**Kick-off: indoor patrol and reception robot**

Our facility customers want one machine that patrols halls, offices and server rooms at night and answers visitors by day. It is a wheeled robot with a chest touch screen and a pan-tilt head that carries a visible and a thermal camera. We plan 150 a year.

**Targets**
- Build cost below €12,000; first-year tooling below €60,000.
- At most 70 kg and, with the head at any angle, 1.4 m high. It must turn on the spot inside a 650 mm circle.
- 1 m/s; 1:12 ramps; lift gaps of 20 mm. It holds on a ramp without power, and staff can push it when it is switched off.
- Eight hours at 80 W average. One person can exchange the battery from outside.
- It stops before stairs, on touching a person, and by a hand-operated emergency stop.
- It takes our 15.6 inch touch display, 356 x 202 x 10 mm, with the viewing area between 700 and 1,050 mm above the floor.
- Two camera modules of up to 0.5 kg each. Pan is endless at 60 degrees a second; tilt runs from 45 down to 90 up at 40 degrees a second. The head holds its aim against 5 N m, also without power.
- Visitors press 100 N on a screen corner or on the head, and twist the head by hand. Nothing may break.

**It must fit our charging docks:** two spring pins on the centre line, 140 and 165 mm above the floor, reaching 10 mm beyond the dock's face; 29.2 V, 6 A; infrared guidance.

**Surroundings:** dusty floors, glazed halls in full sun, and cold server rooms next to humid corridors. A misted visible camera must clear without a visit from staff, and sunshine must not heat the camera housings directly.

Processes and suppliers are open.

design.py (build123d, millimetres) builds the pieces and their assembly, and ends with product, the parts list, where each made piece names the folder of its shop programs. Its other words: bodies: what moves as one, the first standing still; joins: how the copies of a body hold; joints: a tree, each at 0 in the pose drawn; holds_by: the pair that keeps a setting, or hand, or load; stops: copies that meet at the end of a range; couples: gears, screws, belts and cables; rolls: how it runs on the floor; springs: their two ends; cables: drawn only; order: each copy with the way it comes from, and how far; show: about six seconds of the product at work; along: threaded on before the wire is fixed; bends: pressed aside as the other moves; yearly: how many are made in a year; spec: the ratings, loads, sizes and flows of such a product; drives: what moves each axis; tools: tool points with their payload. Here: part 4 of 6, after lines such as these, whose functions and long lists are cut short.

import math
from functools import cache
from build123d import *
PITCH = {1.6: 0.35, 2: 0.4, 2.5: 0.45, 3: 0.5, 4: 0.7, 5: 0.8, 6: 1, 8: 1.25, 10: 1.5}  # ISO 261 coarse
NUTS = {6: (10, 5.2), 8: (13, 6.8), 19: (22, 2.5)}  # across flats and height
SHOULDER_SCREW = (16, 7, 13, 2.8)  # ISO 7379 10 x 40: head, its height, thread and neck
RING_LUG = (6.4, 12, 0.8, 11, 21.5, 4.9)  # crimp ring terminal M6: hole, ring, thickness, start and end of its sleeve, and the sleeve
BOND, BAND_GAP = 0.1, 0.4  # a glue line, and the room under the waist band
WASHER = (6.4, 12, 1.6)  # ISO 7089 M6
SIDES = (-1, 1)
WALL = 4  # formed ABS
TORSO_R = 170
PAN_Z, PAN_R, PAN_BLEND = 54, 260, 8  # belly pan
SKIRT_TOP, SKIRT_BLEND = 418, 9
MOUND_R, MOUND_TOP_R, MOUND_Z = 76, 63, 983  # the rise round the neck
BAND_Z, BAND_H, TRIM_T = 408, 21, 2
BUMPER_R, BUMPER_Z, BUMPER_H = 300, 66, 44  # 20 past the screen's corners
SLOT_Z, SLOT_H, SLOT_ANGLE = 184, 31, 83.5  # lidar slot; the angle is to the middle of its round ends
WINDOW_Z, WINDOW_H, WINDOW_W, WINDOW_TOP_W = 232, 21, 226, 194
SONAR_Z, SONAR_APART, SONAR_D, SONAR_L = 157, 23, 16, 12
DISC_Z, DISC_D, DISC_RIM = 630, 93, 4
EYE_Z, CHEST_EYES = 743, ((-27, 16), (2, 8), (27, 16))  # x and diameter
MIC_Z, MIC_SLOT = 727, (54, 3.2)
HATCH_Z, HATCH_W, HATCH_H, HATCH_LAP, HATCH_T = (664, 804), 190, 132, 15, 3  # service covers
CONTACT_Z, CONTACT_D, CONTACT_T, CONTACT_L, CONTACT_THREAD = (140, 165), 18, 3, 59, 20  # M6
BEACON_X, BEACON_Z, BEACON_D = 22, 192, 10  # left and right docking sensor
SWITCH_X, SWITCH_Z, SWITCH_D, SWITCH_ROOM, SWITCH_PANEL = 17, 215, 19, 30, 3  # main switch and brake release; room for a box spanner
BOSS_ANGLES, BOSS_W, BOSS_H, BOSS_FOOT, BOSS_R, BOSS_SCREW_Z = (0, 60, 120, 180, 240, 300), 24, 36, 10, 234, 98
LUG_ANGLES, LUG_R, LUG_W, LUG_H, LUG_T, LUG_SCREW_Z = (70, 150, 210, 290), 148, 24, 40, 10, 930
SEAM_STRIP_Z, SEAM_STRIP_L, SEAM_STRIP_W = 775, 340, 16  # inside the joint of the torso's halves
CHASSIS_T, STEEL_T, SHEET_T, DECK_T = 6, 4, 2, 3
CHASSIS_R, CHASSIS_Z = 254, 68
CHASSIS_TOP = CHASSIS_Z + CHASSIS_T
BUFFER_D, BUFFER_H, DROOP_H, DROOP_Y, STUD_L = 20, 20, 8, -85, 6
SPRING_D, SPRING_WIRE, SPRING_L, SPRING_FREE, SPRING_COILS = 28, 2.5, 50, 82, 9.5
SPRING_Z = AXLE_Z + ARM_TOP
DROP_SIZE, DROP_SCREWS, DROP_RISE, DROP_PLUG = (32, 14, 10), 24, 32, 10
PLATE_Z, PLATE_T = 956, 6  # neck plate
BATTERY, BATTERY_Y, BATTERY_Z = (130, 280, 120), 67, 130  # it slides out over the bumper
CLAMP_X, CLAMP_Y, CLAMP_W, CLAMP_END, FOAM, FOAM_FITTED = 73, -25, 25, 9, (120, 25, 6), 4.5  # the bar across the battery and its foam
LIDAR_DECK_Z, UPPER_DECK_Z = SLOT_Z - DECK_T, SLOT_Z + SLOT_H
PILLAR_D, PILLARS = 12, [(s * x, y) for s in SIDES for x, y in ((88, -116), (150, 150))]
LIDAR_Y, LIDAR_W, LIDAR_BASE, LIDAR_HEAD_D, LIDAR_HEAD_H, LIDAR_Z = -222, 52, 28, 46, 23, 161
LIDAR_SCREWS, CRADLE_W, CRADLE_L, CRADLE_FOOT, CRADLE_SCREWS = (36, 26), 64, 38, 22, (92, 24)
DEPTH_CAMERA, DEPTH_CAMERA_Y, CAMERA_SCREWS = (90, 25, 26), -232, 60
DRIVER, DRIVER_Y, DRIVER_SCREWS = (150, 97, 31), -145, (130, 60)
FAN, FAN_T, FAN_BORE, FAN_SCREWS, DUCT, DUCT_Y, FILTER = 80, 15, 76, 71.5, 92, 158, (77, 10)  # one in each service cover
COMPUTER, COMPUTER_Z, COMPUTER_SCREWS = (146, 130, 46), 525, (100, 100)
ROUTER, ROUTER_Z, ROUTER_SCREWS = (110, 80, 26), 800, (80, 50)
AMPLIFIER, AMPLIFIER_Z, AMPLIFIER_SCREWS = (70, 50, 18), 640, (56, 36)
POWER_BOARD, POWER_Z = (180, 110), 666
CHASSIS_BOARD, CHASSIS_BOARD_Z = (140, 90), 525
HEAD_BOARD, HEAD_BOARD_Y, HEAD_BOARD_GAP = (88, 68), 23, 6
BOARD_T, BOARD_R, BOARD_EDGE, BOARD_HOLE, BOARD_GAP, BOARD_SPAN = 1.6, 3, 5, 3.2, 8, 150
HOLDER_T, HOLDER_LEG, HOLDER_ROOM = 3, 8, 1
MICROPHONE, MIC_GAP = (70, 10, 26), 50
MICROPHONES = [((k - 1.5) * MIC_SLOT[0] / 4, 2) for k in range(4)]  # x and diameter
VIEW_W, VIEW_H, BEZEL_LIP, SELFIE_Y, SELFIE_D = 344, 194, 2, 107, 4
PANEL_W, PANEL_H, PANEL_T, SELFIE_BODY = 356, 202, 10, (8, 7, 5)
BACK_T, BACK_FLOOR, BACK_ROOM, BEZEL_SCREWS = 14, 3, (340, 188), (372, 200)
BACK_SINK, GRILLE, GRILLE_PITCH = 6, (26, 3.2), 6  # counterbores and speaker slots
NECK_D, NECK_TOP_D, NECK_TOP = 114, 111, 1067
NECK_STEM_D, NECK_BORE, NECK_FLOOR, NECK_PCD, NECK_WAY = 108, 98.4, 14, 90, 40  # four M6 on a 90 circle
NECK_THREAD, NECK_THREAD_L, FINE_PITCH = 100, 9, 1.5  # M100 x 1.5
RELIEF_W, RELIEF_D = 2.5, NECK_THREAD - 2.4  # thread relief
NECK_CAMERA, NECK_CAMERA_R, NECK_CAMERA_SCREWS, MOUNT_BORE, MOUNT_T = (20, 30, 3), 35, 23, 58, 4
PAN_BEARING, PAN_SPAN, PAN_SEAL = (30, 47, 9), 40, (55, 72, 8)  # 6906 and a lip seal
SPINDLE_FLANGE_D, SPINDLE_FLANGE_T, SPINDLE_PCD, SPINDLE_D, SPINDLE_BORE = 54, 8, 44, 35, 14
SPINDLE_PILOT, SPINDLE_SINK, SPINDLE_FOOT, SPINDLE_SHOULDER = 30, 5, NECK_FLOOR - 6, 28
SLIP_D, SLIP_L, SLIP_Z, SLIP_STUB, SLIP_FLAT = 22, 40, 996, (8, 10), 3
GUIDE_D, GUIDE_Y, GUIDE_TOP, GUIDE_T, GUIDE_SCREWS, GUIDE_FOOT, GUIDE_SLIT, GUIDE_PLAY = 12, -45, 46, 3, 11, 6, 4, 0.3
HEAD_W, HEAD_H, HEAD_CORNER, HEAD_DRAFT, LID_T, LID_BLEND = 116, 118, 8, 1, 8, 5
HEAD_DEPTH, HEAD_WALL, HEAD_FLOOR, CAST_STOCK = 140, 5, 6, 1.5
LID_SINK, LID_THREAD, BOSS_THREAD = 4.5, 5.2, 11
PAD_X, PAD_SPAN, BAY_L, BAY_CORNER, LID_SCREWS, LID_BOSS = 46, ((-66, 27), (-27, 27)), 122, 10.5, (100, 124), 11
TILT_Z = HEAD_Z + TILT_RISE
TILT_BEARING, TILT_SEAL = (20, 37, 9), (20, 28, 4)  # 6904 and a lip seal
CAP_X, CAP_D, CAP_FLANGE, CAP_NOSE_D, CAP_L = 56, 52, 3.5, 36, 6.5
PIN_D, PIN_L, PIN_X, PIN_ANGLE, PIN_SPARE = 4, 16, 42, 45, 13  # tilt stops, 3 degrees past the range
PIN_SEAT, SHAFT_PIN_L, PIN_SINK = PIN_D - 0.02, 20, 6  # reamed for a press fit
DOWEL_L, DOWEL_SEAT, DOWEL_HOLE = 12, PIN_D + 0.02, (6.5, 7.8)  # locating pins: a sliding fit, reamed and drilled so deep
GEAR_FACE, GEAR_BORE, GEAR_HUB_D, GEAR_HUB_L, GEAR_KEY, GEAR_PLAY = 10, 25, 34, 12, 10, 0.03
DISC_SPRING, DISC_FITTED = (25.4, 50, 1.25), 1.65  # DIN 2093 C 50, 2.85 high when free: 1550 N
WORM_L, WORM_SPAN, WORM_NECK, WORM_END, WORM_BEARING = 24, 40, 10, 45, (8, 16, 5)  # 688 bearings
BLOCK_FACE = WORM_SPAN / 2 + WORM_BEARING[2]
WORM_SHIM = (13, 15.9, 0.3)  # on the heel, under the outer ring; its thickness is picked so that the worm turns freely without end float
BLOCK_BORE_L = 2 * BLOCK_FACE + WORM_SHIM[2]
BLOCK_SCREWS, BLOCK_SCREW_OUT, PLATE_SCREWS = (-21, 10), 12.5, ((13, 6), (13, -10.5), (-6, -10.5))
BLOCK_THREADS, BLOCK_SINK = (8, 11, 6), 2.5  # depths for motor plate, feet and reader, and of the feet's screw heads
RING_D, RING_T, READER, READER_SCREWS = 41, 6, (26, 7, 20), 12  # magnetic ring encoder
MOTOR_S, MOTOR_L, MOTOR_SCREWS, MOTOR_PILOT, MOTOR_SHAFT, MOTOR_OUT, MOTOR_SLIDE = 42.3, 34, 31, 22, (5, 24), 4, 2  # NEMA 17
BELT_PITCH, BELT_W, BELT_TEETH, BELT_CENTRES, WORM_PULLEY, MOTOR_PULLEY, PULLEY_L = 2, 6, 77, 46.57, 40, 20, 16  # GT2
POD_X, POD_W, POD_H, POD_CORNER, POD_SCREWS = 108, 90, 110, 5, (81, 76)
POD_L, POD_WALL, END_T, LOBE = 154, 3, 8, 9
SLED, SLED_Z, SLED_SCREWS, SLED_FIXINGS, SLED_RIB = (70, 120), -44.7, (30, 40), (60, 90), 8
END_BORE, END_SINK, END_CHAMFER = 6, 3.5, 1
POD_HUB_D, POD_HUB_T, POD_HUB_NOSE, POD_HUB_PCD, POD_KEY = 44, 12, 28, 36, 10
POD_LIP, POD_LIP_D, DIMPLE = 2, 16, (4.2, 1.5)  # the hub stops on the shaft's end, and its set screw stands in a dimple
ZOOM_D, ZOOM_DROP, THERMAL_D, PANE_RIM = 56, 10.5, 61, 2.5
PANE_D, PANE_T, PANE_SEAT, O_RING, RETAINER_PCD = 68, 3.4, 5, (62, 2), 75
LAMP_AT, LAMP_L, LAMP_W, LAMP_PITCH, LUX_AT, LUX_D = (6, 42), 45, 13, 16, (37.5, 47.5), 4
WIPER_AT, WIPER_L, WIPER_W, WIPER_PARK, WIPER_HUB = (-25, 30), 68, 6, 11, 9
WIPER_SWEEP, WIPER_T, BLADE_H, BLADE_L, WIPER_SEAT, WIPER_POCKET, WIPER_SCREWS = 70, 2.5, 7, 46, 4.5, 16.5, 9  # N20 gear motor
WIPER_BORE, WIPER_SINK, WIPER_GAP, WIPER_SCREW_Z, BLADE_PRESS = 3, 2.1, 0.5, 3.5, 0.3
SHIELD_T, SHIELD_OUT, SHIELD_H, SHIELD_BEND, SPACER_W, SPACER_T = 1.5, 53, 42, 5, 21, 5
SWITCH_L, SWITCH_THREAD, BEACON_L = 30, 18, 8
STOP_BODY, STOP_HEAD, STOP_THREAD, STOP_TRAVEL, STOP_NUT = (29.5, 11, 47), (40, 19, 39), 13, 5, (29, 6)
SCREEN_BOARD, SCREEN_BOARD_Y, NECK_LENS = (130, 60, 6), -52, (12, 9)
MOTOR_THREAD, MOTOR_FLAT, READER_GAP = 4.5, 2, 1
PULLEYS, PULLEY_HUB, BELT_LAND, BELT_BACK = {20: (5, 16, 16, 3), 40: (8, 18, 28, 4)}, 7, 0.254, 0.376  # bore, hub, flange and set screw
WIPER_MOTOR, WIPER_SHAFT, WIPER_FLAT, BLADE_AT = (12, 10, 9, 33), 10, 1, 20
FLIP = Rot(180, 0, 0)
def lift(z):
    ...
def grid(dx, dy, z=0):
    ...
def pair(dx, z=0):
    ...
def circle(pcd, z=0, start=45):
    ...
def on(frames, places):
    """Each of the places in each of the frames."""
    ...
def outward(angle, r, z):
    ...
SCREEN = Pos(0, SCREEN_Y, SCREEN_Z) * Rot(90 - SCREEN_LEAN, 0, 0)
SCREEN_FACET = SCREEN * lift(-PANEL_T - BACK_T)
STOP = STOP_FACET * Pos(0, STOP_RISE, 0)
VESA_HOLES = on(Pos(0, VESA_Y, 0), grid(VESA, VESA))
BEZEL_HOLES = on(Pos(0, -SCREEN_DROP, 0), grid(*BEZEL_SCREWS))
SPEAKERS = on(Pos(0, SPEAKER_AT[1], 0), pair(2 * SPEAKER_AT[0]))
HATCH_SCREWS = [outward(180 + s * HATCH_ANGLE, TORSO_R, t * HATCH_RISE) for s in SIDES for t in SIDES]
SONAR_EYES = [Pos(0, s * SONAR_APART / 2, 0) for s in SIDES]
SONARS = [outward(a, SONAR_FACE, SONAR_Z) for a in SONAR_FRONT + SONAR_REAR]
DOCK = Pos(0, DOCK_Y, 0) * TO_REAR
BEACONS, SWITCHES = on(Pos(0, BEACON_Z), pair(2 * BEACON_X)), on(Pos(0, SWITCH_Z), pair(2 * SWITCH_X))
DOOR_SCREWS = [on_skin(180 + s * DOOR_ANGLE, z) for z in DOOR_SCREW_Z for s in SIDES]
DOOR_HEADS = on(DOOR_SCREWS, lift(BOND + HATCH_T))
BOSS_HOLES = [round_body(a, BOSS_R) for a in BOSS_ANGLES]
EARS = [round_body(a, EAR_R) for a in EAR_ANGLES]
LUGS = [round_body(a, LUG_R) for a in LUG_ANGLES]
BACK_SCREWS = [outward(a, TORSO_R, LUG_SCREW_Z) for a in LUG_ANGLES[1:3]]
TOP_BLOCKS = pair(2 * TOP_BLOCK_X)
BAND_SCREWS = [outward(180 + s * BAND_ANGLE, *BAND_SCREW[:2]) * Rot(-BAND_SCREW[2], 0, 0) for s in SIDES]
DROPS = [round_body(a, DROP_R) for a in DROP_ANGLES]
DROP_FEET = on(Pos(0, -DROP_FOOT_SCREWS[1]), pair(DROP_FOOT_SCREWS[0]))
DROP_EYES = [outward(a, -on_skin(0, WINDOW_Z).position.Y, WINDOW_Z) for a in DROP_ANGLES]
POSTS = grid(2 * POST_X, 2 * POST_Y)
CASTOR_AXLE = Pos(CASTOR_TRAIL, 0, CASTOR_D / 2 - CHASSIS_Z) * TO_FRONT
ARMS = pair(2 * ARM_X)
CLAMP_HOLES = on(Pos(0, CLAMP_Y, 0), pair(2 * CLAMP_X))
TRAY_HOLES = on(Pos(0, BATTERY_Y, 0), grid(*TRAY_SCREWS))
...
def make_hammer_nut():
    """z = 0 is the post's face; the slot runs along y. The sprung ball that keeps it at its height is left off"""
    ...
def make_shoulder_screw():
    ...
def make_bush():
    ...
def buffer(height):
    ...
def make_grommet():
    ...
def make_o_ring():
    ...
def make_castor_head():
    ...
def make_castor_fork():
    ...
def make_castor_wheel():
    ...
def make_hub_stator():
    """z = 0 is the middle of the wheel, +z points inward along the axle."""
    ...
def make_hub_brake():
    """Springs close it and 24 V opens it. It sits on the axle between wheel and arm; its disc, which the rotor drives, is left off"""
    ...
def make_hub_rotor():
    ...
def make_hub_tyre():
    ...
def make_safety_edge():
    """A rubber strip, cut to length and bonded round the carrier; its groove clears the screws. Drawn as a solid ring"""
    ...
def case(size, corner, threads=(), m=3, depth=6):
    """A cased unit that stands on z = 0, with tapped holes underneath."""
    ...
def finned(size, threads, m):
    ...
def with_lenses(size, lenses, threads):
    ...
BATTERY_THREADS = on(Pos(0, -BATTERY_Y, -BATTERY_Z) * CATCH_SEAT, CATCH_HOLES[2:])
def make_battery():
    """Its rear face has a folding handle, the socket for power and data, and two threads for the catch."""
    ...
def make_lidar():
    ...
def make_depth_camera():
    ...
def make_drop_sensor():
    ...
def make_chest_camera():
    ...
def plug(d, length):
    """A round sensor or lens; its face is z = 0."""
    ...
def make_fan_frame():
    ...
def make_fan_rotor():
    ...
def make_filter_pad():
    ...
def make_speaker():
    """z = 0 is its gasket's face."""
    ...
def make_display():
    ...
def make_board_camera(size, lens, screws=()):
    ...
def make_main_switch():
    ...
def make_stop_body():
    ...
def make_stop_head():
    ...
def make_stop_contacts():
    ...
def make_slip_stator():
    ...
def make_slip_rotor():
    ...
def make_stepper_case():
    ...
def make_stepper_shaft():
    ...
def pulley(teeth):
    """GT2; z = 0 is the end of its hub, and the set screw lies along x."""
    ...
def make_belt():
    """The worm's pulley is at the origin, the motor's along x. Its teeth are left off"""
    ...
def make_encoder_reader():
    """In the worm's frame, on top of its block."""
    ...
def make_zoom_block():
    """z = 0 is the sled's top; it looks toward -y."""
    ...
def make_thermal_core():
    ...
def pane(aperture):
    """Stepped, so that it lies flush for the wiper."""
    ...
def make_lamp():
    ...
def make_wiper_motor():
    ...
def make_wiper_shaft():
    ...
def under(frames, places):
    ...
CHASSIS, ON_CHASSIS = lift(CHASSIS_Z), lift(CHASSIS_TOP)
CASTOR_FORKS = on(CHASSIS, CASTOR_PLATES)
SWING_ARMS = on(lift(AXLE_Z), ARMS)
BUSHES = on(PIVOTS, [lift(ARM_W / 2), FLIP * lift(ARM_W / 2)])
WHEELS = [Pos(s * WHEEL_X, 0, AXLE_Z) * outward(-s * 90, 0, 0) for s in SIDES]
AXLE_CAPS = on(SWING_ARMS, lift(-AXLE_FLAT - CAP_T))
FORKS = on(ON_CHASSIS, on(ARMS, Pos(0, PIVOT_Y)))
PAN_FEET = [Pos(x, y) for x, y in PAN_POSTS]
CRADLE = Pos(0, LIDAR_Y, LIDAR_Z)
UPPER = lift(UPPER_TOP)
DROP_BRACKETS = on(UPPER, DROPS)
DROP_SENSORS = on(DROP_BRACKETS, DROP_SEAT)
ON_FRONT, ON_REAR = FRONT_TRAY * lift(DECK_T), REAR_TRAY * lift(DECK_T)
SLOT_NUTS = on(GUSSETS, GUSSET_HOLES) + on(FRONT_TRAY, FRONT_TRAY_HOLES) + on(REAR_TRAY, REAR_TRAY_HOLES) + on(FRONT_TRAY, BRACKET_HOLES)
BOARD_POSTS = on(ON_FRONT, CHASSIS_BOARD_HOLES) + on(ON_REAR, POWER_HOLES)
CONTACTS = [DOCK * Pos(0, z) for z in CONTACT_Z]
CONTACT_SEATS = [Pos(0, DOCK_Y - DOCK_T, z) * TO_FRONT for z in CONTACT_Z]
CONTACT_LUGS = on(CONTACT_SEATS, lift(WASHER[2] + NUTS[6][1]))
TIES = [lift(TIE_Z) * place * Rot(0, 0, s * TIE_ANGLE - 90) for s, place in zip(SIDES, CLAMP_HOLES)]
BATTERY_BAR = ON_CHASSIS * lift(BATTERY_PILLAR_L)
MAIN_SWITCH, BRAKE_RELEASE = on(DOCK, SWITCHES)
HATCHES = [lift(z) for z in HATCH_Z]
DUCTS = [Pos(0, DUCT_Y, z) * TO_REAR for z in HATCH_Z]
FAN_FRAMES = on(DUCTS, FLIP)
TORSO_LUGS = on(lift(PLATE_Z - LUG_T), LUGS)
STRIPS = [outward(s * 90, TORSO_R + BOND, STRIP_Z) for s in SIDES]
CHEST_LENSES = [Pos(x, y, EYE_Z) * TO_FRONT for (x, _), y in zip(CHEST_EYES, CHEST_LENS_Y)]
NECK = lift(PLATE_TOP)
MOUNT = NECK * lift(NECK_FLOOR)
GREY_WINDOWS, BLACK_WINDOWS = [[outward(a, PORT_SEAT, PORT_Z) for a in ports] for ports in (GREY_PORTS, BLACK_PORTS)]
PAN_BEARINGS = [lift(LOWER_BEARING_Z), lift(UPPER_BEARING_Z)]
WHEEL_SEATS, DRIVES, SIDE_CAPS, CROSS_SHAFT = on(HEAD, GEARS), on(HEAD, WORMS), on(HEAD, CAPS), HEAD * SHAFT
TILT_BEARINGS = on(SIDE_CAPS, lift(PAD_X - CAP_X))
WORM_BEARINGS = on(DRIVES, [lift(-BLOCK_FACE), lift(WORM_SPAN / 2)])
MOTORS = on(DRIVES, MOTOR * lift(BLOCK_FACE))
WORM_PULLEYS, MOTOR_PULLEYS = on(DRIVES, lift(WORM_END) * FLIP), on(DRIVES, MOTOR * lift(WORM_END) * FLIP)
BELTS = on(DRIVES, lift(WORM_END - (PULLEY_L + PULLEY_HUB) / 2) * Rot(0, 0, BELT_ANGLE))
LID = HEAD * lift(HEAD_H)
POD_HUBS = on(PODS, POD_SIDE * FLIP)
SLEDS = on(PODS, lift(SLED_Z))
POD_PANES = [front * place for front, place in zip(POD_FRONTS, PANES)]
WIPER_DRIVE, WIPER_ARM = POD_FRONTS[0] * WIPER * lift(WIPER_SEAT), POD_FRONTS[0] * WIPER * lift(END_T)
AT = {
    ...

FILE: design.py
    "Drop nut": on(DROP_BRACKETS, on(lift(SHEET_T), DROP_FEET)),
    "Drop screw": under(DROP_SENSORS, pair(DROP_SCREWS, -SHEET_T)),
    "Drop bracket screw": under(on(lift(UPPER_DECK_Z), DROPS), DROP_FEET),
    "Drop window": on(DROP_EYES[2:], lift(-TRIM_T - 1)),
    "Tray nut": on(ON_CHASSIS * lift(SHEET_T), TRAY_HOLES) + under(CATCH_SEAT * lift(-SHEET_T), CATCH_HOLES[:2]),
    "Tray screw": under(CHASSIS, TRAY_HOLES),
    "Catch screw": on(CATCH_SEAT * lift(STEEL_T), CATCH_HOLES),
    "Door insert": DOOR_SCREWS,
    "Door screw": DOOR_HEADS,
    "Docking sensor": on(DOCK, BEACONS),
    "Switch nut": under(DOCK * lift(-SWITCH_PANEL), SWITCHES),
    "Wall screw": on(lift(SLOT_Z), WALL_SCREWS),
    "Battery screw": under(CHASSIS, CLAMP_HOLES) + on(BATTERY_BAR * lift(STEEL_T), CLAMP_HOLES),
    "Post screw": under(CHASSIS, POSTS) + on(NECK, POSTS),
    "Pillar screw": under(CHASSIS, PILLAR_FEET) + under(lift(UPPER_DECK_Z), EARS),
    "Boss screw": on(lift(CHASSIS_TOP + BOSS_FOOT), BOSS_HOLES),
    "Contact washer": CONTACT_SEATS,
    "Contact nut": on(CONTACT_SEATS, lift(WASHER[2])),
    "Contact lug": CONTACT_LUGS,
    "Contact lock nut": on(CONTACT_LUGS, lift(RING_LUG[2])),
    "Pan standoff": under(CHASSIS, PAN_FEET),
    "Pan screw": under(lift(PAN_Z), PAN_FEET),
    "Carrier screw": [outward(a, CARRIER_R + SHEET_T, BOSS_SCREW_Z) for a in BOSS_ANGLES],
    "Lidar screw": under(CRADLE, grid(*LIDAR_SCREWS, -SHEET_T)),
    "Cradle nut": under(Pos(0, LIDAR_Y, LIDAR_DECK_Z - SHEET_T), grid(*CRADLE_SCREWS)),
    "Cradle screw": on(Pos(0, LIDAR_Y, SLOT_Z), grid(*CRADLE_SCREWS)),
    "Deck unit screw": under(lift(UPPER_DECK_Z), on(Pos(0, DEPTH_CAMERA_Y), pair(CAMERA_SCREWS)) + on(Pos(0, DRIVER_Y), grid(*DRIVER_SCREWS))),
    "Fan screw": on(FAN_FRAMES, on(lift(FAN_T), FAN_HOLES)),
    "Deck screw": on(UPPER, PILLAR_FEET),
    "Slot screw": on(SLOT_NUTS[: -len(BRACKET_HOLES)], lift(DECK_T)) + on(SLOT_NUTS[-len(BRACKET_HOLES):], lift(SHEET_T)),
    "Tray grommet": on(FRONT_TRAY, FRONT_PASSES) + on(REAR_TRAY, REAR_PASSES),
    "Board standoff": BOARD_POSTS,
    "Board screw": on(BOARD_POSTS, lift(BOARD_GAP + BOARD_T)),
    "Tray unit screw": under(FRONT_TRAY, AMPLIFIER_HOLES + MIC_HOLES) + under(REAR_TRAY, ROUTER_HOLES),
    "Sensor standoff": under(ON_FRONT * lift(MIC_GAP), MIC_HOLES),
    "Holder screw": under(CHEST_SEAT, pair(CAMERA_SCREWS, -HOLDER_T)),
    "Computer screw": under(REAR_TRAY, COMPUTER_HOLES),
    "Clinch nut": under(BRACKET * lift(-SHEET_T), VESA_HOLES),
    "Skirt screw": on(lift(SKIRT_TOP), EARS),
    "Sonar holder": SONARS,
    "Sonar": on(SONARS, SONAR_EYES),
    "Cover insert": on(HATCHES, HATCH_SCREWS) + BAND_SCREWS,
    "Band screw": on(BAND_SCREWS, lift(BAND_GAP + TRIM_T)),
    "Cover screw": on(HATCHES, on(HATCH_SCREWS, lift(HATCH_T))),
    "Lug screw": under(lift(PLATE_Z - LUG_T), LUGS),
    "Lug insert": on(TORSO_LUGS[1:3], LUG_INSERT),
    "Back screw": BACK_SCREWS,
    "Top screw": under(lift(PLATE_Z), TOP_BLOCKS),
    "Seam strip": [outward(s * 90, TORSO_R - WALL - 2 * BOND, SEAM_STRIP_Z) * FLIP for s in SIDES],
    "Side strip": STRIPS,
    "VESA screw": on(SCREEN_FACET * lift(BACK_FLOOR), VESA_HOLES),
    "Bezel insert": under(SCREEN * lift(-PANEL_T), BEZEL_HOLES),
    "Bezel screw": under(SCREEN_FACET * lift(BACK_SINK), BEZEL_HOLES),
    "Neck screw": under(lift(PLATE_Z), circle(NECK_PCD)),
    "Neck pin": on(NECK * lift(-DOWEL_L / 2), NECK_PINS),
    "Grey window": GREY_WINDOWS,
    "Black window": BLACK_WINDOWS,
    "Neck camera": NECK_CAMERAS,
    "Neck camera screw": on(NECK_CAMERAS, on(lift(NECK_CAMERA[2]), NECK_CAMERA_HOLES)),
    "Mount screw": on(MOUNT * lift(MOUNT_T), MOUNT_HOLES),
    "Spindle screw": under(NECK * lift(SPINDLE_SINK), circle(SPINDLE_PCD)),
    "Slip ring screw": [SLIP_SCREW * lift(SLIP_D / 2 + 6 - SPINDLE_D / 2 - 0.03)],
    "Hub screw": on(HEAD, HUB_HOLES),
    "Guide screw": on(HEAD * lift(HEAD_FLOOR + GUIDE_FOOT), GUIDE_HOLES),
    "Wheel key": [seat * place for seat, place in zip(WHEEL_SEATS, (GEAR_KEY_AT, TILT_KEY_AT))],
    "Block pin": on(DRIVES, on(BLOCK_DOWELS, lift(-DOWEL_L / 2))),
    "Worm shim": on(DRIVES, lift(BLOCK_FACE - BLOCK_BORE_L)),
    "Block screw": on(HEAD, on(PAN_BLOCK_HOLES + TILT_BLOCK_HOLES, lift(-BLOCK_SINK))),
    "Plate screw": on(DRIVES, [Pos(x, y, BLOCK_FACE + DECK_T) for x, y in PLATE_SCREWS]),
    "Motor screw": on(MOTORS, grid(MOTOR_SCREWS, MOTOR_SCREWS, DECK_T)),
    "Reader screw": on(DRIVES, on(READER_HOLES, lift(READER[1]))),
    "Worm pulley screw": on(WORM_PULLEYS, Pos(WORM_BEARING[0] / 2 + 4, 0, PULLEY_HUB / 2) * Rot(0, 90, 0)),
    "Motor pulley screw": on(MOTOR_PULLEYS, Pos(MOTOR_FLAT + 5, 0, PULLEY_HUB / 2) * Rot(0, 90, 0)),
    "Stop pin": on(HEAD, on(STOP_PINS, lift(-PIN_L))),
    "Shaft pin": [CROSS_SHAFT * SHAFT_PIN * lift(-PIN_SINK)],
    "Tilt seal": on(SIDE_CAPS, lift(CAP_L - TILT_SEAL[2])),
    "Bearing cap": SIDE_CAPS,
    "Bearing cap screw": on(SIDE_CAPS, CAP_SCREWS_AT),
    "Head board spacer": under(LID, HEAD_BOARD_HOLES),
    "Head board screw": under(LID * lift(-HEAD_BOARD_GAP - BOARD_T), HEAD_BOARD_HOLES),
    "Lid screw": on(LID, grid(*LID_SCREWS, LID_T - LID_SINK)),
    "Pod key": on(CROSS_SHAFT, POD_KEYS),
    "Pod hub screw": on(on(PODS, POD_SIDE), circle(POD_HUB_PCD)),
    "Pod set screw": on(POD_HUBS, POD_HUB_SCREW * lift(-DIMPLE[1])),
    "Sled screw": under(SLEDS, grid(*SLED_SCREWS)),
    "Sled nut": on(SLEDS, grid(*SLED_FIXINGS, SHEET_T)),
    "Rib screw": on(PODS, SLED_HOLES),
    "End screw": on(POD_FRONTS + POD_BACKS, grid(*POD_SCREWS, END_T - END_SINK)),
    "Ring screw": under(POD_PANES, circle(RETAINER_PCD, -SHEET_T)),
    "Shield screw": on(on(PODS, lift(POD_H / 2 + SPACER_T + SHIELD_T)), SHIELD_HOLES),
    "Wiper motor screw": on(WIPER_ARM, pair(WIPER_SCREWS, -WIPER_SINK)),
    "Wiper screw": [WIPER_ARM * WIPER_SCREW * lift(WIPER_FLAT + 3 - WIPER_HUB / 2)],
}

if __name__ == "__main__":
    castor_head, castor_fork, castor_wheel, bush, hammer_nut = make_castor_head(), make_castor_fork(), make_castor_wheel(), make_bush(), make_hammer_nut()
    pivot_bracket, swing_arm, axle_cap, spring_bridge = make_pivot_bracket(), make_swing_arm(), make_axle_cap(), make_spring_bridge()
    hub_stator, hub_rotor, hub_tyre, shoulder_screw = make_hub_stator(), make_hub_rotor(), make_hub_tyre(), make_shoulder_screw()
    post, deck_pillar, deck_spacer, skirt_pillar, gusset = make_post(), make_deck_pillar(), make_deck_spacer(), make_skirt_pillar(), make_gusset()
    shell_boss, torso_lug, sonar_holder, charging_contact = make_shell_boss(), make_torso_lug(), make_sonar_holder(), make_charging_contact()
    fan_frame, fan_rotor, speaker, ring_lug, service_cover = make_fan_frame(), make_fan_rotor(), make_speaker(), make_ring_lug(), make_service_cover()
    neck_window, neck_camera = make_neck_window(), make_board_camera(NECK_CAMERA, NECK_LENS, NECK_CAMERA_HOLES)
    worm_wheel, worm, worm_block, motor_plate, bearing_cap = make_worm_wheel(), make_worm(), make_worm_block(), make_motor_plate(), make_bearing_cap()
    stepper_case, stepper_shaft, belt, encoder_reader, circlip = make_stepper_case(), make_stepper_shaft(), make_belt(), make_encoder_reader(), make_circlip()
    pod_tube, pod_hub, pod_back, camera_sled, window_ring = make_pod_tube(), make_pod_hub(), make_pod_back(), make_camera_sled(), make_window_ring()
    sun_shield, shield_spacer, o_ring, insert = make_sun_shield(), make_shield_spacer(), make_o_ring(), make_insert()
    battery_pillar, seam_strip, top_block, cable_tie = make_battery_pillar(), make_seam_strip(), make_top_block(), make_cable_tie()
    wheel_spring, drop_sensor, side_strip, grommet = make_wheel_spring(), make_drop_sensor(), make_side_strip(), make_grommet()
    hub_brake, drop_bracket, drop_window, wall_spacer = make_hub_brake(), make_drop_bracket(), make_drop_window(), make_wall_spacer()
    fan_duct, filter_pad, push_switch = make_fan_duct(), make_filter_pad(), make_main_switch()
    clutch_hub, clutch_washer, disc_spring = make_clutch_hub(), make_clutch_washer(), make_disc_spring()
    assembly = Compound(children=[
        CHASSIS * make_chassis_plate(),  # Chassis plate-1
        *[p * castor_head for p in CASTOR_FORKS],  # Castor head
        *[p * castor_fork for p in CASTOR_FORKS],  # Castor fork
        *[p * CASTOR_AXLE * castor_wheel for p in CASTOR_FORKS],  # Castor wheel
        *[p * cap_screw(5, 8) for p in AT["Castor screw"]],  # Castor screw
        *[p * pivot_bracket for p in FORKS],  # Pivot bracket
        *[p * sunk_screw(5, 10) for p in AT["Bracket screw"]],  # Bracket screw
        *[p * swing_arm for p in SWING_ARMS],  # Swing arm
        *[p * bush for p in BUSHES],  # Bush
        *[p * shoulder_screw for p in AT["Pivot screw"]],  # Pivot screw
        *[p * nut(8, 2.4) for p in AT["Pivot nut"]],  # Pivot nut
        *[p * hub_stator for p in WHEELS],  # Hub stator
        *[p * hub_brake for p in WHEELS],  # Hub brake
        *[p * hub_rotor for p in WHEELS],  # Hub rotor
        *[p * hub_tyre for p in WHEELS],  # Tyre
        *[p * axle_cap for p in AXLE_CAPS],  # Axle cap
        *[p * cap_screw(6, 20) for p in AT["Axle screw"]],  # Axle screw
        *[p * buffer(BUFFER_H) for p in on(lift(SPRING_Z), ARMS) + under(lift(SPRING_Z + SPRING_L), ARMS)],  # Bump stop
        *[p * buffer(DROOP_H) for p in on(Pos(0, DROOP_Y, CHASSIS_TOP), ARMS)],  # Droop stop
        *[p * wheel_spring for p in on(lift(SPRING_Z), ARMS)],  # Wheel spring
        *[p * spring_bridge for p in on(ON_CHASSIS, ARMS)],  # Spring bridge
        *[p * cap_screw(6, 12) for p in AT["Bridge screw"]],  # Bridge screw
        *[p * drop_sensor for p in DROP_SENSORS],  # Drop sensor
        *[p * cap_screw(3, 6) for p in AT["Drop screw"]],  # Drop screw
        *[p * drop_bracket for p in DROP_BRACKETS],  # Drop bracket
        *[p * clinch_nut(3) for p in AT["Drop nut"]],  # Drop nut
        *[p * sunk_screw(3, 8) for p in AT["Drop bracket screw"]],  # Drop bracket screw
        *[p * drop_window for p in AT["Drop window"]],  # Drop window
        Location() * make_battery_tray(),  # Battery tray-1
        *[p * clinch_nut(4) for p in AT["Tray nut"]],  # Tray nut
        *[p * cap_screw(4, 12) for p in AT["Tray screw"]],  # Tray screw
        *[p * battery_pillar for p in on(ON_CHASSIS, CLAMP_HOLES)],  # Battery pillar
        *[p * cable_tie for p in TIES],  # Cable tie
        Pos(0, BATTERY_Y, BATTERY_Z) * make_battery(),  # Battery-1
        CATCH_SEAT * make_battery_catch(),  # Battery catch-1
        *[p * button_screw(4, 10) for p in AT["Catch screw"]],  # Catch screw
        BATTERY_BAR * make_battery_bar(),  # Battery bar-1
        BATTERY_BAR * Pos(0, CLAMP_Y) * make_foam(),  # Battery foam-1
        *[p * cap_screw(5, 16) for p in AT["Battery screw"]],  # Battery screw
        *[p * post for p in on(ON_CHASSIS, POSTS)],  # Post
        *[p * cap_screw(8, 20) for p in AT["Post screw"]],  # Post screw
        *[p * deck_pillar for p in on(ON_CHASSIS, PILLAR_FEET)],  # Deck pillar
        *[p * cap_screw(5, 16) for p in AT["Pillar screw"]],  # Pillar screw
        Location() * make_base_shell(),  # Base shell-1
        *[Rot(0, 0, a) * shell_boss for a in BOSS_ANGLES],  # Shell boss
        *[p * cap_screw(5, 16) for p in AT["Boss screw"]],  # Boss screw
        Location() * make_battery_door(),  # Battery door-1
        *[p * insert for p in AT["Door insert"]],  # Door insert
        *[p * sunk_screw(3, 8) for p in AT["Door screw"]],  # Door screw
        DOCK * make_charging_block(),  # Charging block-1
        *[p * charging_contact for p in CONTACTS],  # Charging contact
        *[p * ring(*WASHER) for p in AT["Contact washer"]],  # Contact washer
        *[p * nut(6) for p in AT["Contact nut"]],  # Contact nut
        *[p * ring_lug for p in AT["Contact lug"]],  # Contact lug
        *[p * nut(6, 1.8) for p in AT["Contact lock nut"]],  # Contact lock nut
        *[p * plug(BEACON_D, BEACON_L) for p in AT["Docking sensor"]],  # Docking sensor
        MAIN_SWITCH * push_switch,  # Main switch-1
        BRAKE_RELEASE * push_switch,  # Brake release-1
        *[p * nut(SWITCH_D) for p in AT["Switch nut"]],  # Switch nut
        Location() * make_belly_pan(),  # Belly pan-1
        *[p * standoff(4, CHASSIS_Z - PAN_Z - WALL) for p in AT["Pan standoff"]],  # Pan standoff
        *[p * button_screw(4, 10) for p in AT["Pan screw"]],  # Pan screw
        Location() * make_bumper_carrier(),  # Bumper carrier-1
        *[p * pan_screw(3.5, 22, True) for p in AT["Carrier screw"]],  # Carrier screw
        lift(BUMPER_Z) * make_safety_edge(),  # Safety edge-1
        lift(LIDAR_DECK_Z) * make_lidar_deck(),  # Lidar deck-1
        CRADLE * make_lidar_cradle(),  # Lidar cradle-1
        CRADLE * make_lidar(),  # Lidar-1
        *[p * cap_screw(3, 6) for p in AT["Lidar screw"]],  # Lidar screw
        *[p * clinch_nut(3) for p in AT["Cradle nut"]],  # Cradle nut
        *[p * sunk_screw(3, 8) for p in AT["Cradle screw"]],  # Cradle screw
        lift(SLOT_Z) * make_slot_wall(),  # Slot wall-1
        *[p * deck_spacer for p in on(lift(SLOT_Z), PILLAR_FEET[: len(PILLARS)])],  # Deck spacer
        *[p * wall_spacer for p in on(lift(SLOT_Z), WALL_SPACERS)],  # Wall spacer
        *[p * button_screw(3, 6) for p in AT["Wall screw"]],  # Wall screw
        lift(UPPER_DECK_Z) * make_upper_deck(),  # Upper deck-1
        *[p * cap_screw(5, 50) for p in AT["Deck screw"]],  # Deck screw
        UPPER * Pos(0, DEPTH_CAMERA_Y) * make_depth_camera(),  # Depth camera-1
        UPPER * Pos(0, DRIVER_Y) * finned(DRIVER, grid(*DRIVER_SCREWS), 3),  # Wheel driver-1
        *[p * sunk_screw(3, 8) for p in AT["Deck unit screw"]],  # Deck unit screw
        *[p * fan_duct for p in DUCTS],  # Fan duct
        *[p * filter_pad for p in DUCTS],  # Filter pad
        *[p * fan_frame for p in FAN_FRAMES],  # Fan frame
        *[p * fan_rotor for p in FAN_FRAMES],  # Fan rotor
        *[p * pan_screw(3.5, 22, True) for p in AT["Fan screw"]],  # Fan screw
        *[p * skirt_pillar for p in on(UPPER, EARS)],  # Skirt pillar
        *[p * hammer_nut for p in SLOT_NUTS],  # Hammer nut
        *[p * button_screw(5, 10) for p in AT["Slot screw"]],  # Slot screw
        *[p * gusset for p in GUSSETS],  # Gusset
        FRONT_TRAY * make_front_tray(),  # Front tray-1
        REAR_TRAY * make_rear_tray(),  # Rear tray-1
        *[p * grommet for p in AT["Tray grommet"]],  # Tray grommet
        *[p * standoff(3, BOARD_GAP) for p in AT["Board standoff"]],  # Board standoff

        ON_FRONT * Pos(0, CHASSIS_BOARD_Z, BOARD_GAP) * make_chassis_board(),  # Chassis board-1
        ON_REAR * Pos(0, POWER_Z, BOARD_GAP) * make_power_board(),  # Power board-1
        *[p * cap_screw(3, 6) for p in AT["Board screw"]],  # Board screw
        ON_FRONT * Pos(0, AMPLIFIER_Z) * finned(AMPLIFIER, grid(*AMPLIFIER_SCREWS), 3),  # Amplifier-1
        *[p * standoff(3, MIC_GAP) for p in AT["Sensor standoff"]],  # Sensor standoff
        CHEST_SEAT * make_chest_camera(),  # Chest camera-1
        CHEST_SEAT * make_chest_holder(),  # Chest holder-1
        *[p * cap_screw(3, 8) for p in AT["Holder screw"]],  # Holder screw
        ON_FRONT * Pos(0, MIC_Z, MIC_GAP) * with_lenses(MICROPHONE, MICROPHONES, pair(CAMERA_SCREWS)),  # Microphone array-1
        ON_REAR * Pos(0, COMPUTER_Z) * finned(COMPUTER, grid(*COMPUTER_SCREWS), 4),  # Computer-1
        ON_REAR * Pos(0, ROUTER_Z) * case(ROUTER, 5, grid(*ROUTER_SCREWS)),  # Router-1
        *[p * cap_screw(3, 8) for p in AT["Tray unit screw"]],  # Tray unit screw
        *[p * cap_screw(4, 8) for p in AT["Computer screw"]],  # Computer screw
        Location() * make_screen_bracket(),  # Screen bracket-1
        *[p * clinch_nut(4) for p in AT["Clinch nut"]],  # Clinch nut
        lift(PLATE_Z) * make_neck_plate(),  # Neck plate-1
        *[p * dowel(DOWEL_L) for p in AT["Neck pin"]],  # Neck pin
        Location() * make_skirt(),  # Skirt-1
        *[p * button_screw(5, 16) for p in AT["Skirt screw"]],  # Skirt screw
        lift(WINDOW_Z) * make_dark_window(),  # Dark window-1
        *[p * sonar_holder for p in AT["Sonar holder"]],  # Sonar holder
        *[p * plug(SONAR_D, SONAR_L) for p in AT["Sonar"]],  # Sonar
        Location() * make_torso_front(),  # Torso front-1
        Location() * make_torso_rear(),  # Torso rear-1
        *[p * seam_strip for p in AT["Seam strip"]],  # Seam strip
        *[p * torso_lug for p in TORSO_LUGS],  # Torso lug
        *[p * insert for p in AT["Lug insert"]],  # Lug insert
        *[p * button_screw(3, 8) for p in AT["Back screw"]],  # Back screw
        *[p * button_screw(5, 16) for p in AT["Lug screw"]],  # Lug screw
        Location() * make_waist_band(),  # Waist band-1
        *[p * button_screw(3, 6) for p in AT["Band screw"]],  # Band screw
        Location() * make_top_cover(),  # Top cover-1
        *[p * top_block for p in on(NECK, TOP_BLOCKS)],  # Top block
        *[p * pan_screw(3.5, 16, True) for p in AT["Top screw"]],  # Top screw
        Location() * make_chest_panel(),  # Chest panel-1
        lift(DISC_Z) * make_chest_disc(),  # Chest disc-1
        *[p * plug(CHEST_EYES[0][1] - 0.2, TRIM_T) for p in CHEST_LENSES[::2]],  # Chest lens
        CHEST_LENSES[1] * plug(CHEST_EYES[1][1] - 0.2, TRIM_T),  # Small chest lens-1
        *[p * side_strip for p in AT["Side strip"]],  # Side strip
        *[p * insert for p in AT["Cover insert"]],  # Cover insert
        *[p * Rot(0, 0, 180) * service_cover for p in HATCHES],  # Service cover
        *[p * button_screw(3, 8) for p in AT["Cover screw"]],  # Cover screw
        STOP * make_stop_body(),  # Stop button body-1
        STOP * make_stop_head(),  # Stop button head-1
        STOP * lift(-WALL) * FLIP * ring(22, *STOP_NUT),  # Stop button nut-1
        STOP * make_stop_contacts(),  # Stop button contacts-1
        SCREEN_FACET * make_screen_back(),  # Screen back-1
        *[p * speaker for p in under(SCREEN_FACET * lift(BACK_FLOOR), SPEAKERS)],  # Speaker
        *[p * button_screw(4, 12) for p in AT["VESA screw"]],  # VESA screw
        SCREEN * make_display(),  # Display-1
        SCREEN * Pos(0, SCREEN_BOARD_Y, -PANEL_T) * FLIP * case(SCREEN_BOARD, 3),  # Screen board-1
        SCREEN * Pos(0, SELFIE_Y, -SELFIE_BODY[2]) * make_board_camera(SELFIE_BODY, (SELFIE_D - 0.2, BEZEL_LIP - 0.2)),  # Bezel camera-1
        SCREEN * make_screen_bezel(),  # Screen bezel-1
        *[p * insert for p in AT["Bezel insert"]],  # Bezel insert
        *[p * cap_screw(3, 12) for p in AT["Bezel screw"]],  # Bezel screw
        lift(MOUND_Z) * make_collar(),  # Collar-1
        NECK * make_neck_housing(),  # Neck housing-1
        *[p * cap_screw(6, 16) for p in AT["Neck screw"]],  # Neck screw
        *[p * neck_window for p in AT["Grey window"]],  # Grey window
        *[p * neck_window for p in AT["Black window"]],  # Black window
        MOUNT * make_camera_mount(),  # Camera mount-1
        *[p * neck_camera for p in AT["Neck camera"]],  # Neck camera
        *[p * pan_screw(2.2, 9.5, True) for p in AT["Neck camera screw"]],  # Neck camera screw
        *[p * cap_screw(3, 10) for p in AT["Mount screw"]],  # Mount screw
        lift(NECK_TOP) * make_neck_cap(),  # Neck cap-1
        lift(SEAL_Z) * lip_seal(PAN_SEAL),  # Pan seal-1
        NECK * make_spindle(),  # Spindle-1
        *[p * cap_screw(4, 16) for p in AT["Spindle screw"]],  # Spindle screw
        lift(SLIP_Z) * make_slip_stator(),  # Slip ring stator-1
        lift(SLIP_Z) * make_slip_rotor(),  # Slip ring rotor-1
        *[p * set_screw(3, 6) for p in AT["Slip ring screw"]],  # Slip ring screw
        *[p * inner_ring(PAN_BEARING) for p in PAN_BEARINGS],  # Pan inner ring
        *[p * outer_ring(PAN_BEARING) for p in PAN_BEARINGS],  # Pan outer ring
        lift(NUT_Z) * make_locknut(),  # Locknut-1
        HEAD * make_pan_hub(),  # Pan hub-1
        *[p * sunk_screw(4, 12) for p in AT["Hub screw"]],  # Hub screw
        HEAD * make_head_housing(),  # Head housing-1
        HEAD * make_wire_guide(),  # Wire guide-1
        *[p * cap_screw(3, 10) for p in AT["Guide screw"]],  # Guide screw
        *[p * lift(GEAR_FOOT) * disc_spring for p in WHEEL_SEATS],  # Disc spring
        *[p * lift(GEAR_FOOT + DISC_FITTED) * clutch_washer for p in WHEEL_SEATS],  # Clutch washer
        *[p * worm_wheel for p in WHEEL_SEATS],  # Worm wheel
        *[p * clutch_hub for p in WHEEL_SEATS],  # Clutch hub
        *[p * key(GEAR_KEY) for p in AT["Wheel key"]],  # Wheel key
        *[p * lift(GEAR_TOP) * circlip for p in WHEEL_SEATS],  # Circlip
        *[p * lift(GEAR_TOP - RING_T - C) * ring(GEAR_HUB_D + 0.04, RING_D, RING_T) for p in WHEEL_SEATS],  # Encoder ring
        *[p * worm_block for p in DRIVES],  # Worm block
        *[p * dowel(DOWEL_L) for p in AT["Block pin"]],  # Block pin
        *[p * button_screw(4, 12) for p in AT["Block screw"][:2]],  # Pan block screw
        *[p * button_screw(4, 16) for p in AT["Block screw"][2:]],  # Tilt block screw
        *[p * ring(*WORM_SHIM) for p in AT["Worm shim"]],  # Worm shim
        *[p * worm for p in DRIVES],  # Worm
        *[p * inner_ring(WORM_BEARING) for p in WORM_BEARINGS],  # Worm inner ring
        *[p * outer_ring(WORM_BEARING) for p in WORM_BEARINGS],  # Worm outer ring
        *[p * lift(BLOCK_FACE) * motor_plate for p in DRIVES],  # Motor plate
        *[p * sunk_screw(3, 10) for p in AT["Plate screw"]],  # Plate screw
        *[p * encoder_reader for p in DRIVES],  # Encoder reader
        *[p * cap_screw(3, 12) for p in AT["Reader screw"]],  # Reader screw
        *[p * stepper_case for p in MOTORS],  # Stepper case
        *[p * stepper_shaft for p in MOTORS],  # Stepper shaft
        *[p * button_screw(3, 6) for p in AT["Motor screw"]],  # Motor screw
        *[p * pulley(WORM_PULLEY) for p in WORM_PULLEYS],  # Worm pulley
        *[p * set_screw(4, 4) for p in AT["Worm pulley screw"]],  # Worm pulley screw
        *[p * pulley(MOTOR_PULLEY) for p in MOTOR_PULLEYS],  # Motor pulley
        *[p * set_screw(3, 5) for p in AT["Motor pulley screw"]],  # Motor pulley screw
        *[p * belt for p in BELTS],  # Belt
        CROSS_SHAFT * make_cross_shaft(),  # Cross shaft-1
        *[p * dowel(PIN_L) for p in AT["Stop pin"]],  # Stop pin
        *[p * dowel(SHAFT_PIN_L) for p in AT["Shaft pin"]],  # Shaft pin
        *[p * inner_ring(TILT_BEARING) for p in TILT_BEARINGS],  # Tilt inner ring
        *[p * outer_ring(TILT_BEARING) for p in TILT_BEARINGS],  # Tilt outer ring
        *[p * bearing_cap for p in AT["Bearing cap"]],  # Bearing cap
        *[p * lip_seal(TILT_SEAL) for p in AT["Tilt seal"]],  # Tilt seal
        *[p * sunk_screw(3, 10) for p in AT["Bearing cap screw"]],  # Bearing cap screw
        LID * make_head_cover(),  # Head cover-1
        *[p * ring(3.2, 6, HEAD_BOARD_GAP) for p in AT["Head board spacer"]],  # Head board spacer
        LID * Pos(0, HEAD_BOARD_Y, -HEAD_BOARD_GAP) * FLIP * make_head_board(),  # Head board-1
        *[p * cap_screw(3, 12) for p in AT["Head board screw"]],  # Head board screw
        *[p * cap_screw(4, 12) for p in AT["Lid screw"]],  # Lid screw
        *[p * key(POD_KEY) for p in AT["Pod key"]],  # Pod key
        *[p * pod_tube for p in PODS],  # Pod tube
        *[p * pod_hub for p in POD_HUBS],  # Pod hub
        *[p * sunk_screw(3, 10) for p in AT["Pod hub screw"]],  # Pod hub screw
        *[p * set_screw(4, 12) for p in AT["Pod set screw"]],  # Pod set screw
        *[p * camera_sled for p in on([Pos(s * POD_X, 0, TILT_Z) for s in SIDES], lift(SLED_Z))],  # Camera sled
        Pos(-POD_X, 0, TILT_Z + SLED_Z + SHEET_T) * make_zoom_block(),  # Zoom block-1
        Pos(POD_X, 0, TILT_Z + SLED_Z + SHEET_T) * make_thermal_core(),  # Thermal core-1
        *[p * cap_screw(3, 6) for p in AT["Sled screw"]],  # Sled screw
        *[p * clinch_nut(3) for p in AT["Sled nut"]],  # Sled nut
        *[p * sunk_screw(3, 16) for p in AT["Rib screw"]],  # Rib screw
        POD_FRONTS[0] * make_zoom_front(),  # Zoom front-1
        POD_FRONTS[1] * make_thermal_front(),  # Thermal front-1
        *[p * pod_back for p in POD_BACKS],  # Pod back
        *[p * cap_screw(3, 12) for p in AT["End screw"]],  # End screw
        POD_PANES[0] * pane(ZOOM_D),  # Glass pane-1
        POD_PANES[1] * pane(THERMAL_D),  # Germanium pane-1
        POD_PANES[0] * lift(PANE_SEAT) * make_zoom_rim(),  # Zoom rim-1
        POD_PANES[1] * lift(PANE_SEAT) * make_thermal_rim(),  # Thermal rim-1
        *[p * lift((PANE_T + PANE_SEAT) / 2) * o_ring for p in POD_PANES],  # Pane seal
        *[p * lift(-SHEET_T) * window_ring for p in POD_PANES],  # Window ring
        *[p * cap_screw(2.5, 6) for p in AT["Ring screw"]],  # Ring screw
        POD_FRONTS[0] * Pos(*LAMP_AT) * make_lamp(),  # Lamp-1
        POD_FRONTS[0] * Pos(*LAMP_AT, END_T - TRIM_T) * make_lamp_window(),  # Lamp window-1
        POD_FRONTS[0] * Pos(*LUX_AT, END_T) * plug(LUX_D, END_T - 2),  # Light sensor-1
        *[p * lift(POD_H / 2) * shield_spacer for p in PODS],  # Shield spacer
        *[p * lift(POD_H / 2 + SPACER_T) * sun_shield for p in PODS],  # Sun shield
        *[p * button_screw(3, 12) for p in AT["Shield screw"]],  # Shield screw
        WIPER_DRIVE * make_wiper_motor(),  # Wiper motor-1
        WIPER_DRIVE * make_wiper_shaft(),  # Wiper shaft-1
        *[p * pan_screw(1.6, 3) for p in AT["Wiper motor screw"]],  # Wiper motor screw
        WIPER_ARM * make_wiper_arm(),  # Wiper arm-1
        *[p * set_screw(2, 3) for p in AT["Wiper screw"]],  # Wiper screw
        WIPER_ARM * Pos(BLADE_AT, 0) * make_wiper_blade(),  # Wiper blade-1
    ])


# ---------------------------------------------------------------- product
X, Y, Z = (1, 0, 0), (0, 1, 0), (0, 0, 1)
LEFT, FRONT, BELOW = (-1, 0, 0), (0, -1, 0), (0, 0, -1)
WHITE, BLUE, DARK = "#f4f4f6 paint", "#0a64d2 paint", "#1c1c1e paint"
ALUMINIUM, SHEET_ALUMINIUM, STEEL, SHEET_STEEL = "aluminium 6061-T6", "aluminium 5052-H32", "mild steel S235", "steel DC01"


def point(place, x=0, y=0, z=0):
    return [round(v, 3) for v in (place * Pos(x, y, z)).position]


def way(place, x=0, y=0, z=1):
    return [round(v, 5) for v in (place * Pos(x, y, z)).position - place.position]


def n(name, first=1, last=None):
    """The copies of a piece: first to last, or all that AT lists."""
    return [f"{name}-{k}" for k in range(first, (last or len(AT[name])) + 1)]


def each(k, *names):
    return [f"{name}-{k}" for name in names]


def made(name, material, finish, **more):
    return {name: {"folder": name.lower().replace(" ", "_"), "material": material, "finish": finish, **more}}


def unit(what, material, finish, grams, threads=(), **more):
    return {"bought": what, "material": material, "finish": finish, "grams": grams, **({"threads": list(threads)} if threads else {}), **more}


def thread(d, place, start, end, male=False, pitch=None):
    return {"male": male, "d": d, "pitch": pitch or PITCH[d], "from": point(place, z=start), "to": point(place, z=end)}


def feet(places, m=3):
    return [thread(m, p, 0, 6) for p in places]


def put(copies, toward=Z, travel=60, **more):
    return {"put": [copies] if isinstance(copies, str) else copies, "from": list(toward), "travel": travel, **more}


def drive_in(name, first=1, last=None, travel=30, places=None):
    """Steps for screws and the like, each along its own axis."""
    places, steps = places or AT[name], {}
    for k in range(first, (last or len(places)) + 1):
        steps.setdefault(tuple(way(places[k - 1])), []).append(f"{name}-{k}")
    return [put(copies, toward, travel) for toward, copies in steps.items()]


def by_hatch(copy, place, away):
    """A step for what is fitted through the upper service opening, behind the rear tray."""
    _, y, z = Vector(point(place)) + Vector(away)
    return {"put": [copy], "path": [[round(v, 2) for v in move] for move in (away, (0, TORSO_R - 38 - y, 0), (0, 0, HATCH_Z[1] - z), (0, 100, 0))]}


def group(name, *steps):
    return {"group": name, "steps": list(steps)}


def first(*copies):
    return {"put": list(copies)}


def joined(kind, ones, others):
    ones, others = [[c] if isinstance(c, str) else c for c in (ones, others)]
    return [[one, others[k * len(others) // len(ones)], kind] for k, one in enumerate(ones)]


HUB_MOTOR = "brushless hub motor 24 V 150 W, 165 mm solid tyre, Hall sensors, 4096-count encoder and spring-applied brake, 4 N m, 6 W"
CASTOR = "black swivel castor with a 50 mm rubber wheel and a 50 x 50 plate, holes 38 x 38, 40 kg"
FAN_UNIT = "80 mm fan, 15 deep, 12 V 2 W"
STOP_UNIT = "latching emergency stop mushroom for a 22 mm hole, two closed contacts, 24 V 3 A"
DISPLAY = "touch display 15.6 inch, 12 V 10 W"
SLIP_RING = "capsule slip ring 22 mm, 18 circuits, 2 A and Ethernet, flat on its rotor"
STEPPER = "hybrid stepper motor NEMA 17, 34 long, 1.2 A, 0.26 N m"
WIPER_UNIT = "gear motor N20 with closed gearbox and Hall encoder, 12 V 0.2 A, 30 rpm, 0.06 N m"
BUFFER = "rubber buffer 20 x {} with one M6 stud"
STANDOFF = "male-female hexagon standoff M{} x {} + {}, brass"
SCREWS = {
    "ISO4762 M2.5x6": ["Ring screw"], "ISO4762 M3x6": ["Lidar screw", "Board screw", "Sled screw", "Drop screw"],
    "ISO4762 M3x8": ["Tray unit screw", "Holder screw"],
    "ISO4762 M3x10": ["Mount screw", "Guide screw"], "ISO4762 M3x12": ["Bezel screw", "Reader screw", "Head board screw", "End screw"],
    "ISO4762 M4x8": ["Computer screw"], "ISO4762 M4x12": ["Lid screw", "Tray screw"], "ISO4762 M4x16": ["Spindle screw"],
    "ISO4762 M5x8": ["Castor screw"], "ISO4762 M5x16": ["Pillar screw", "Boss screw", "Battery screw"], "ISO4762 M5x50": ["Deck screw"],
    "ISO4762 M6x12": ["Bridge screw"], "ISO4762 M6x16": ["Neck screw"], "ISO4762 M6x20": ["Axle screw"], "ISO4762 M8x20": ["Post screw"],
    "ISO7380 M3x6": ["Motor screw", "Band screw", "Wall screw"], "ISO7380 M3x8": ["Cover screw", "Back screw"], "ISO7380 M3x12": ["Shield screw"],
    "ISO7380 M4x10": ["Pan screw", "Catch screw"], "ISO7380 M4x12": ["VESA screw", "Pan block screw"], "ISO7380 M4x16": ["Tilt block screw"],
    "ISO7380 M5x10": ["Slot screw"], "ISO7380 M5x16": ["Skirt screw", "Lug screw"],
    "ISO10642 M3x8": ["Deck unit screw", "Drop bracket screw", "Door screw"], "ISO10642 M3x10": ["Plate screw", "Bearing cap screw", "Pod hub screw"],
    "ISO10642 M3x16": ["Rib screw"], "ISO10642 M4x12": ["Hub screw"], "ISO10642 M5x10": ["Bracket screw"],
    "ISO4026 M2x3": ["Wiper screw"], "ISO4026 M3x5": ["Motor pulley screw"], "ISO4026 M3x6": ["Slip ring screw"], "ISO4026 M4x4": ["Worm pulley screw"],
    "ISO4026 M4x12": ["Pod set screw"], "ISO7045 M1.6x3": ["Wiper motor screw"],
    "TAPPING 2.2x9.5": ["Neck camera screw"], "TAPPING 3.5x16": ["Top screw"], "TAPPING 3.5x22": ["Carrier screw", "Fan screw"],
    "ISO4032 M6": ["Contact nut"], "ISO7089 M6": ["Contact washer"], "ISO7040 M6": ["Contact lock nut"], "ISO7040 M8": ["Pivot nut"],
    "INSERT M3x4": ["Cover insert", "Bezel insert", "Door insert", "Lug insert"], "CLINCH M3": ["Cradle nut", "Drop nut", "Sled nut"],
    "CLINCH M4": ["Clinch nut", "Tray nut"], "ORING 62x2": ["Pane seal"], "BEARING 688": ["Worm inner ring", "Worm outer ring"],
}
PIECES = {
    **made("Chassis plate", STEEL, DARK), **made("Pivot bracket", STEEL, "zinc steel"), **made("Spring bridge", STEEL, "zinc steel"),
    **made("Swing arm", ALUMINIUM, "aluminium"), **made("Axle cap", STEEL, "zinc steel"), **made("Wheel spring", "spring steel", "zinc steel"),
    **made("Battery tray", SHEET_STEEL, "zinc steel"), **made("Battery bar", STEEL, "zinc steel"), **made("Post", "aluminium 6063-T6", "aluminium"),
    **made("Deck pillar", ALUMINIUM, "aluminium"), **made("Skirt pillar", ALUMINIUM, "aluminium"), **made("Deck spacer", ALUMINIUM, "aluminium"),
    **made("Lidar deck", SHEET_ALUMINIUM, WHITE), **made("Upper deck", SHEET_ALUMINIUM, WHITE), **made("Slot wall", SHEET_ALUMINIUM, WHITE),
    **made("Lidar cradle", SHEET_STEEL, "zinc steel"), **made("Gusset", SHEET_ALUMINIUM, "aluminium"), **made("Front tray", SHEET_ALUMINIUM, "aluminium"),
    **made("Rear tray", SHEET_ALUMINIUM, "aluminium"), **made("Neck plate", ALUMINIUM, "aluminium"), **made("Screen bracket", SHEET_STEEL, "zinc steel"),
    **made("Power board", "FR4", "green"), **made("Chassis board", "FR4", "green"), **made("Head board", "FR4", "green"),
    **made("Belly pan", "ABS", BLUE), **made("Base shell", "ABS", BLUE), **made("Skirt", "ABS", WHITE), **made("Waist band", "ABS", BLUE),
    **made("Torso front", "ABS", WHITE), **made("Torso rear", "ABS", WHITE), **made("Top cover", "ABS", WHITE), **made("Service cover", "ABS", WHITE),
    **made("Chest panel", "ABS", BLUE), **made("Chest disc", "acrylic", "#0a5ac8 plastic"), **made("Side strip", "PC", "#1478e6 plastic"),
    **made("Dark window", "acrylic", "#18181a plastic"), **made("Bumper carrier", SHEET_ALUMINIUM, "aluminium"),
    **made("Shell boss", "ABS", "white plastic"), **made("Torso lug", "ABS", "white plastic"), **made("Sonar holder", "resin", WHITE),
    **made("Charging block", "ABS", "black plastic"),
    **made("Charging contact", "brass C360", "nickel", threads=[thread(6, Pos(), -CONTACT_L, CONTACT_THREAD - CONTACT_L, True)]),
    **made("Screen bezel", "ABS", "#1c1c1e plastic"), **made("Screen back", "ABS", "#1c1c1e plastic"), **made("Collar", "ABS", BLUE),
    **made("Neck housing", ALUMINIUM, WHITE, threads=[thread(NECK_THREAD, lift(NECK_H), -NECK_THREAD_L, 0, False, FINE_PITCH)]),
    **made("Neck cap", ALUMINIUM, WHITE, threads=[thread(NECK_THREAD, Pos(), -NECK_THREAD_L, -RELIEF_W, True, FINE_PITCH)]),
    **made("Battery pillar", ALUMINIUM, "aluminium"), **made("Seam strip", "ABS", "white plastic"), **made("Top block", "ABS", "white plastic"),
    "Grey window": {"folder": "neck_window", "material": "acrylic", "finish": "#4a4a52 plastic"},
    "Black window": {"folder": "neck_window", "material": "acrylic", "finish": "#101012 plastic"},
    **made("Camera mount", "PETG", "black plastic"), **made("Wire guide", "PETG", "black plastic"),
    **made("Spindle", "steel C45", "steel", threads=[thread(PAN_BEARING[0], Pos(), *SPINDLE_THREAD, True, FINE_PITCH)]),
    **made("Pan hub", ALUMINIUM, "aluminium"), **made("Head housing", "aluminium A356", WHITE), **made("Head cover", ALUMINIUM, WHITE),
    **made("Bearing cap", ALUMINIUM, "black anodised aluminium"), **made("Cross shaft", "steel C45", "steel"), **made("Worm", "alloy steel 42CrMo4", "steel"),
    **made("Worm wheel", "phosphor bronze", "bronze"), **made("Worm block", ALUMINIUM, "aluminium"), **made("Motor plate", SHEET_ALUMINIUM, "aluminium"),
    **made("Pod tube", "aluminium 6063-T6", WHITE), **made("Pod hub", ALUMINIUM, "aluminium"), **made("Zoom front", ALUMINIUM, WHITE),
    **made("Thermal front", ALUMINIUM, WHITE), **made("Pod back", ALUMINIUM, WHITE), **made("Window ring", SHEET_ALUMINIUM, "aluminium"),
    **made("Lamp window", "acrylic", "clear"), **made("Camera sled", SHEET_ALUMINIUM, "aluminium"), **made("Sun shield", SHEET_ALUMINIUM, WHITE),
    **made("Shield spacer", "acetal (POM)", "black plastic"), **made("Wiper arm", ALUMINIUM, "aluminium"), **made("Wiper blade", "silicone", "grey rubber"),
    **made("Battery door", "ABS", BLUE), **made("Battery catch", STEEL, "zinc steel"), **made("Drop bracket", SHEET_STEEL, "zinc steel"),
    **made("Drop window", "acrylic", "#18181a plastic"), **made("Wall spacer", ALUMINIUM, "aluminium"), **made("Fan duct", "ABS", "black plastic"),
    **made("Chest holder", "ABS", "black plastic"), **made("Clutch hub", "steel C45", "steel"), **made("Clutch washer", SHEET_STEEL, "steel"),
    **made("Zoom rim", "ABS", "#101012 plastic"), **made("Thermal rim", "ABS", "#101012 plastic"),
    **{name: {"bought": what} for what, names in SCREWS.items() for name in names},
    "Cradle screw": {"bought": "ISO10642 M3x8", "finish": WHITE},
    "Castor head": unit(CASTOR, "zinc steel", "blackened steel", 62),
    "Castor fork": unit(CASTOR, "zinc steel", "blackened steel", 57),
    "Castor wheel": unit(CASTOR, "rubber", "black rubber", 32),
    "Hub stator": unit(HUB_MOTOR, "steel", "steel", 1700),
    "Hub brake": unit(HUB_MOTOR, "steel", "zinc steel", 600),
    "Hub rotor": unit(HUB_MOTOR, "aluminium", DARK, 1350),
    "Tyre": unit(HUB_MOTOR, "rubber", "black rubber", 450),
    "Bush": unit("flanged plain bush 10 x 12 x 10, flange 18, plastic", "filled pa6 with solid lubricant", "dark grey plastic", 0.7),
    "Pivot screw": unit("shoulder screw 10 x 40, M8, ISO 7379, 12.9", "alloy steel 12.9", "blackened steel", 39,
                        [thread(8, Pos(), -SHOULDER_SCREW[3], -SHOULDER_SCREW[2], True)]),
    "Bump stop": unit(BUFFER.format(BUFFER_H), "rubber", "black rubber", 14, [thread(6, Pos(), 0, -STUD_L, True)]),
    "Droop stop": unit(BUFFER.format(DROOP_H), "rubber", "black rubber", 9, [thread(6, Pos(), 0, -STUD_L, True)]),
    "Battery": unit("LiFePO4 battery pack 25.6 V 30 Ah with handle, 30 A fuse, thermistor and a protection board that reports charge and current by CAN",
                    "ABS", "#2a3f5f plastic", 7000, [thread(4, p, 0, -8) for p in BATTERY_THREADS]),
    "Safety edge": unit("switching safety edge, hollow rubber profile 44 x 38, curved to 262 mm inside radius", "rubber EPDM", "#232526 rubber", 1400),
    "Tray grommet": unit("rubber cable bushing for a 25 mm hole, bore 19, flange 28, 3 mm panel", "rubber", "black rubber", 2.4),
    "Battery foam": unit("self-adhesive cellular rubber strip 25 x 6, 120 long", "foam EPDM", "black rubber", 2.5),
    "Cable tie": unit("nylon tie 3.6 wide, drawn closed", "PA6", "black plastic", 0.4, flexible=True),
    "Contact lug": unit("insulated cable lug for an M6 stud, 2.5 mm2", "copper, tinned", "tin", 1.2),
    **{name: unit(f"hardened dowel pin 4 m6 x {length}, steel, ISO 8734", "hardened steel, 60 HRC", "ground steel", length / 10)
       for name, length in (("Stop pin", PIN_L), ("Shaft pin", SHAFT_PIN_L), ("Block pin", DOWEL_L), ("Neck pin", DOWEL_L))},
    "Drop sensor": unit("time-of-flight drop sensor, 2 m, 100 readings a second, 5 V", "ABS", "black plastic", 6, feet(pair(DROP_SCREWS))),
    "Docking sensor": unit("infrared docking receiver 5 V", "PC", "dark red plastic", 2),
    **{name: unit(f"{kind} push switch 19 mm, 24 V 5 A", "stainless steel 304", "stainless steel", 22, [thread(SWITCH_D, Pos(), 0, -SWITCH_THREAD, True, 1)])
       for name, kind in (("Main switch", "latching"), ("Brake release", "momentary"))},
    "Switch nut": unit("hex lock nut M19x1, 22 across flats, 2.5 high", "brass", "nickel", 3, [thread(SWITCH_D, Pos(), 0, NUTS[SWITCH_D][1], False, 1)]),
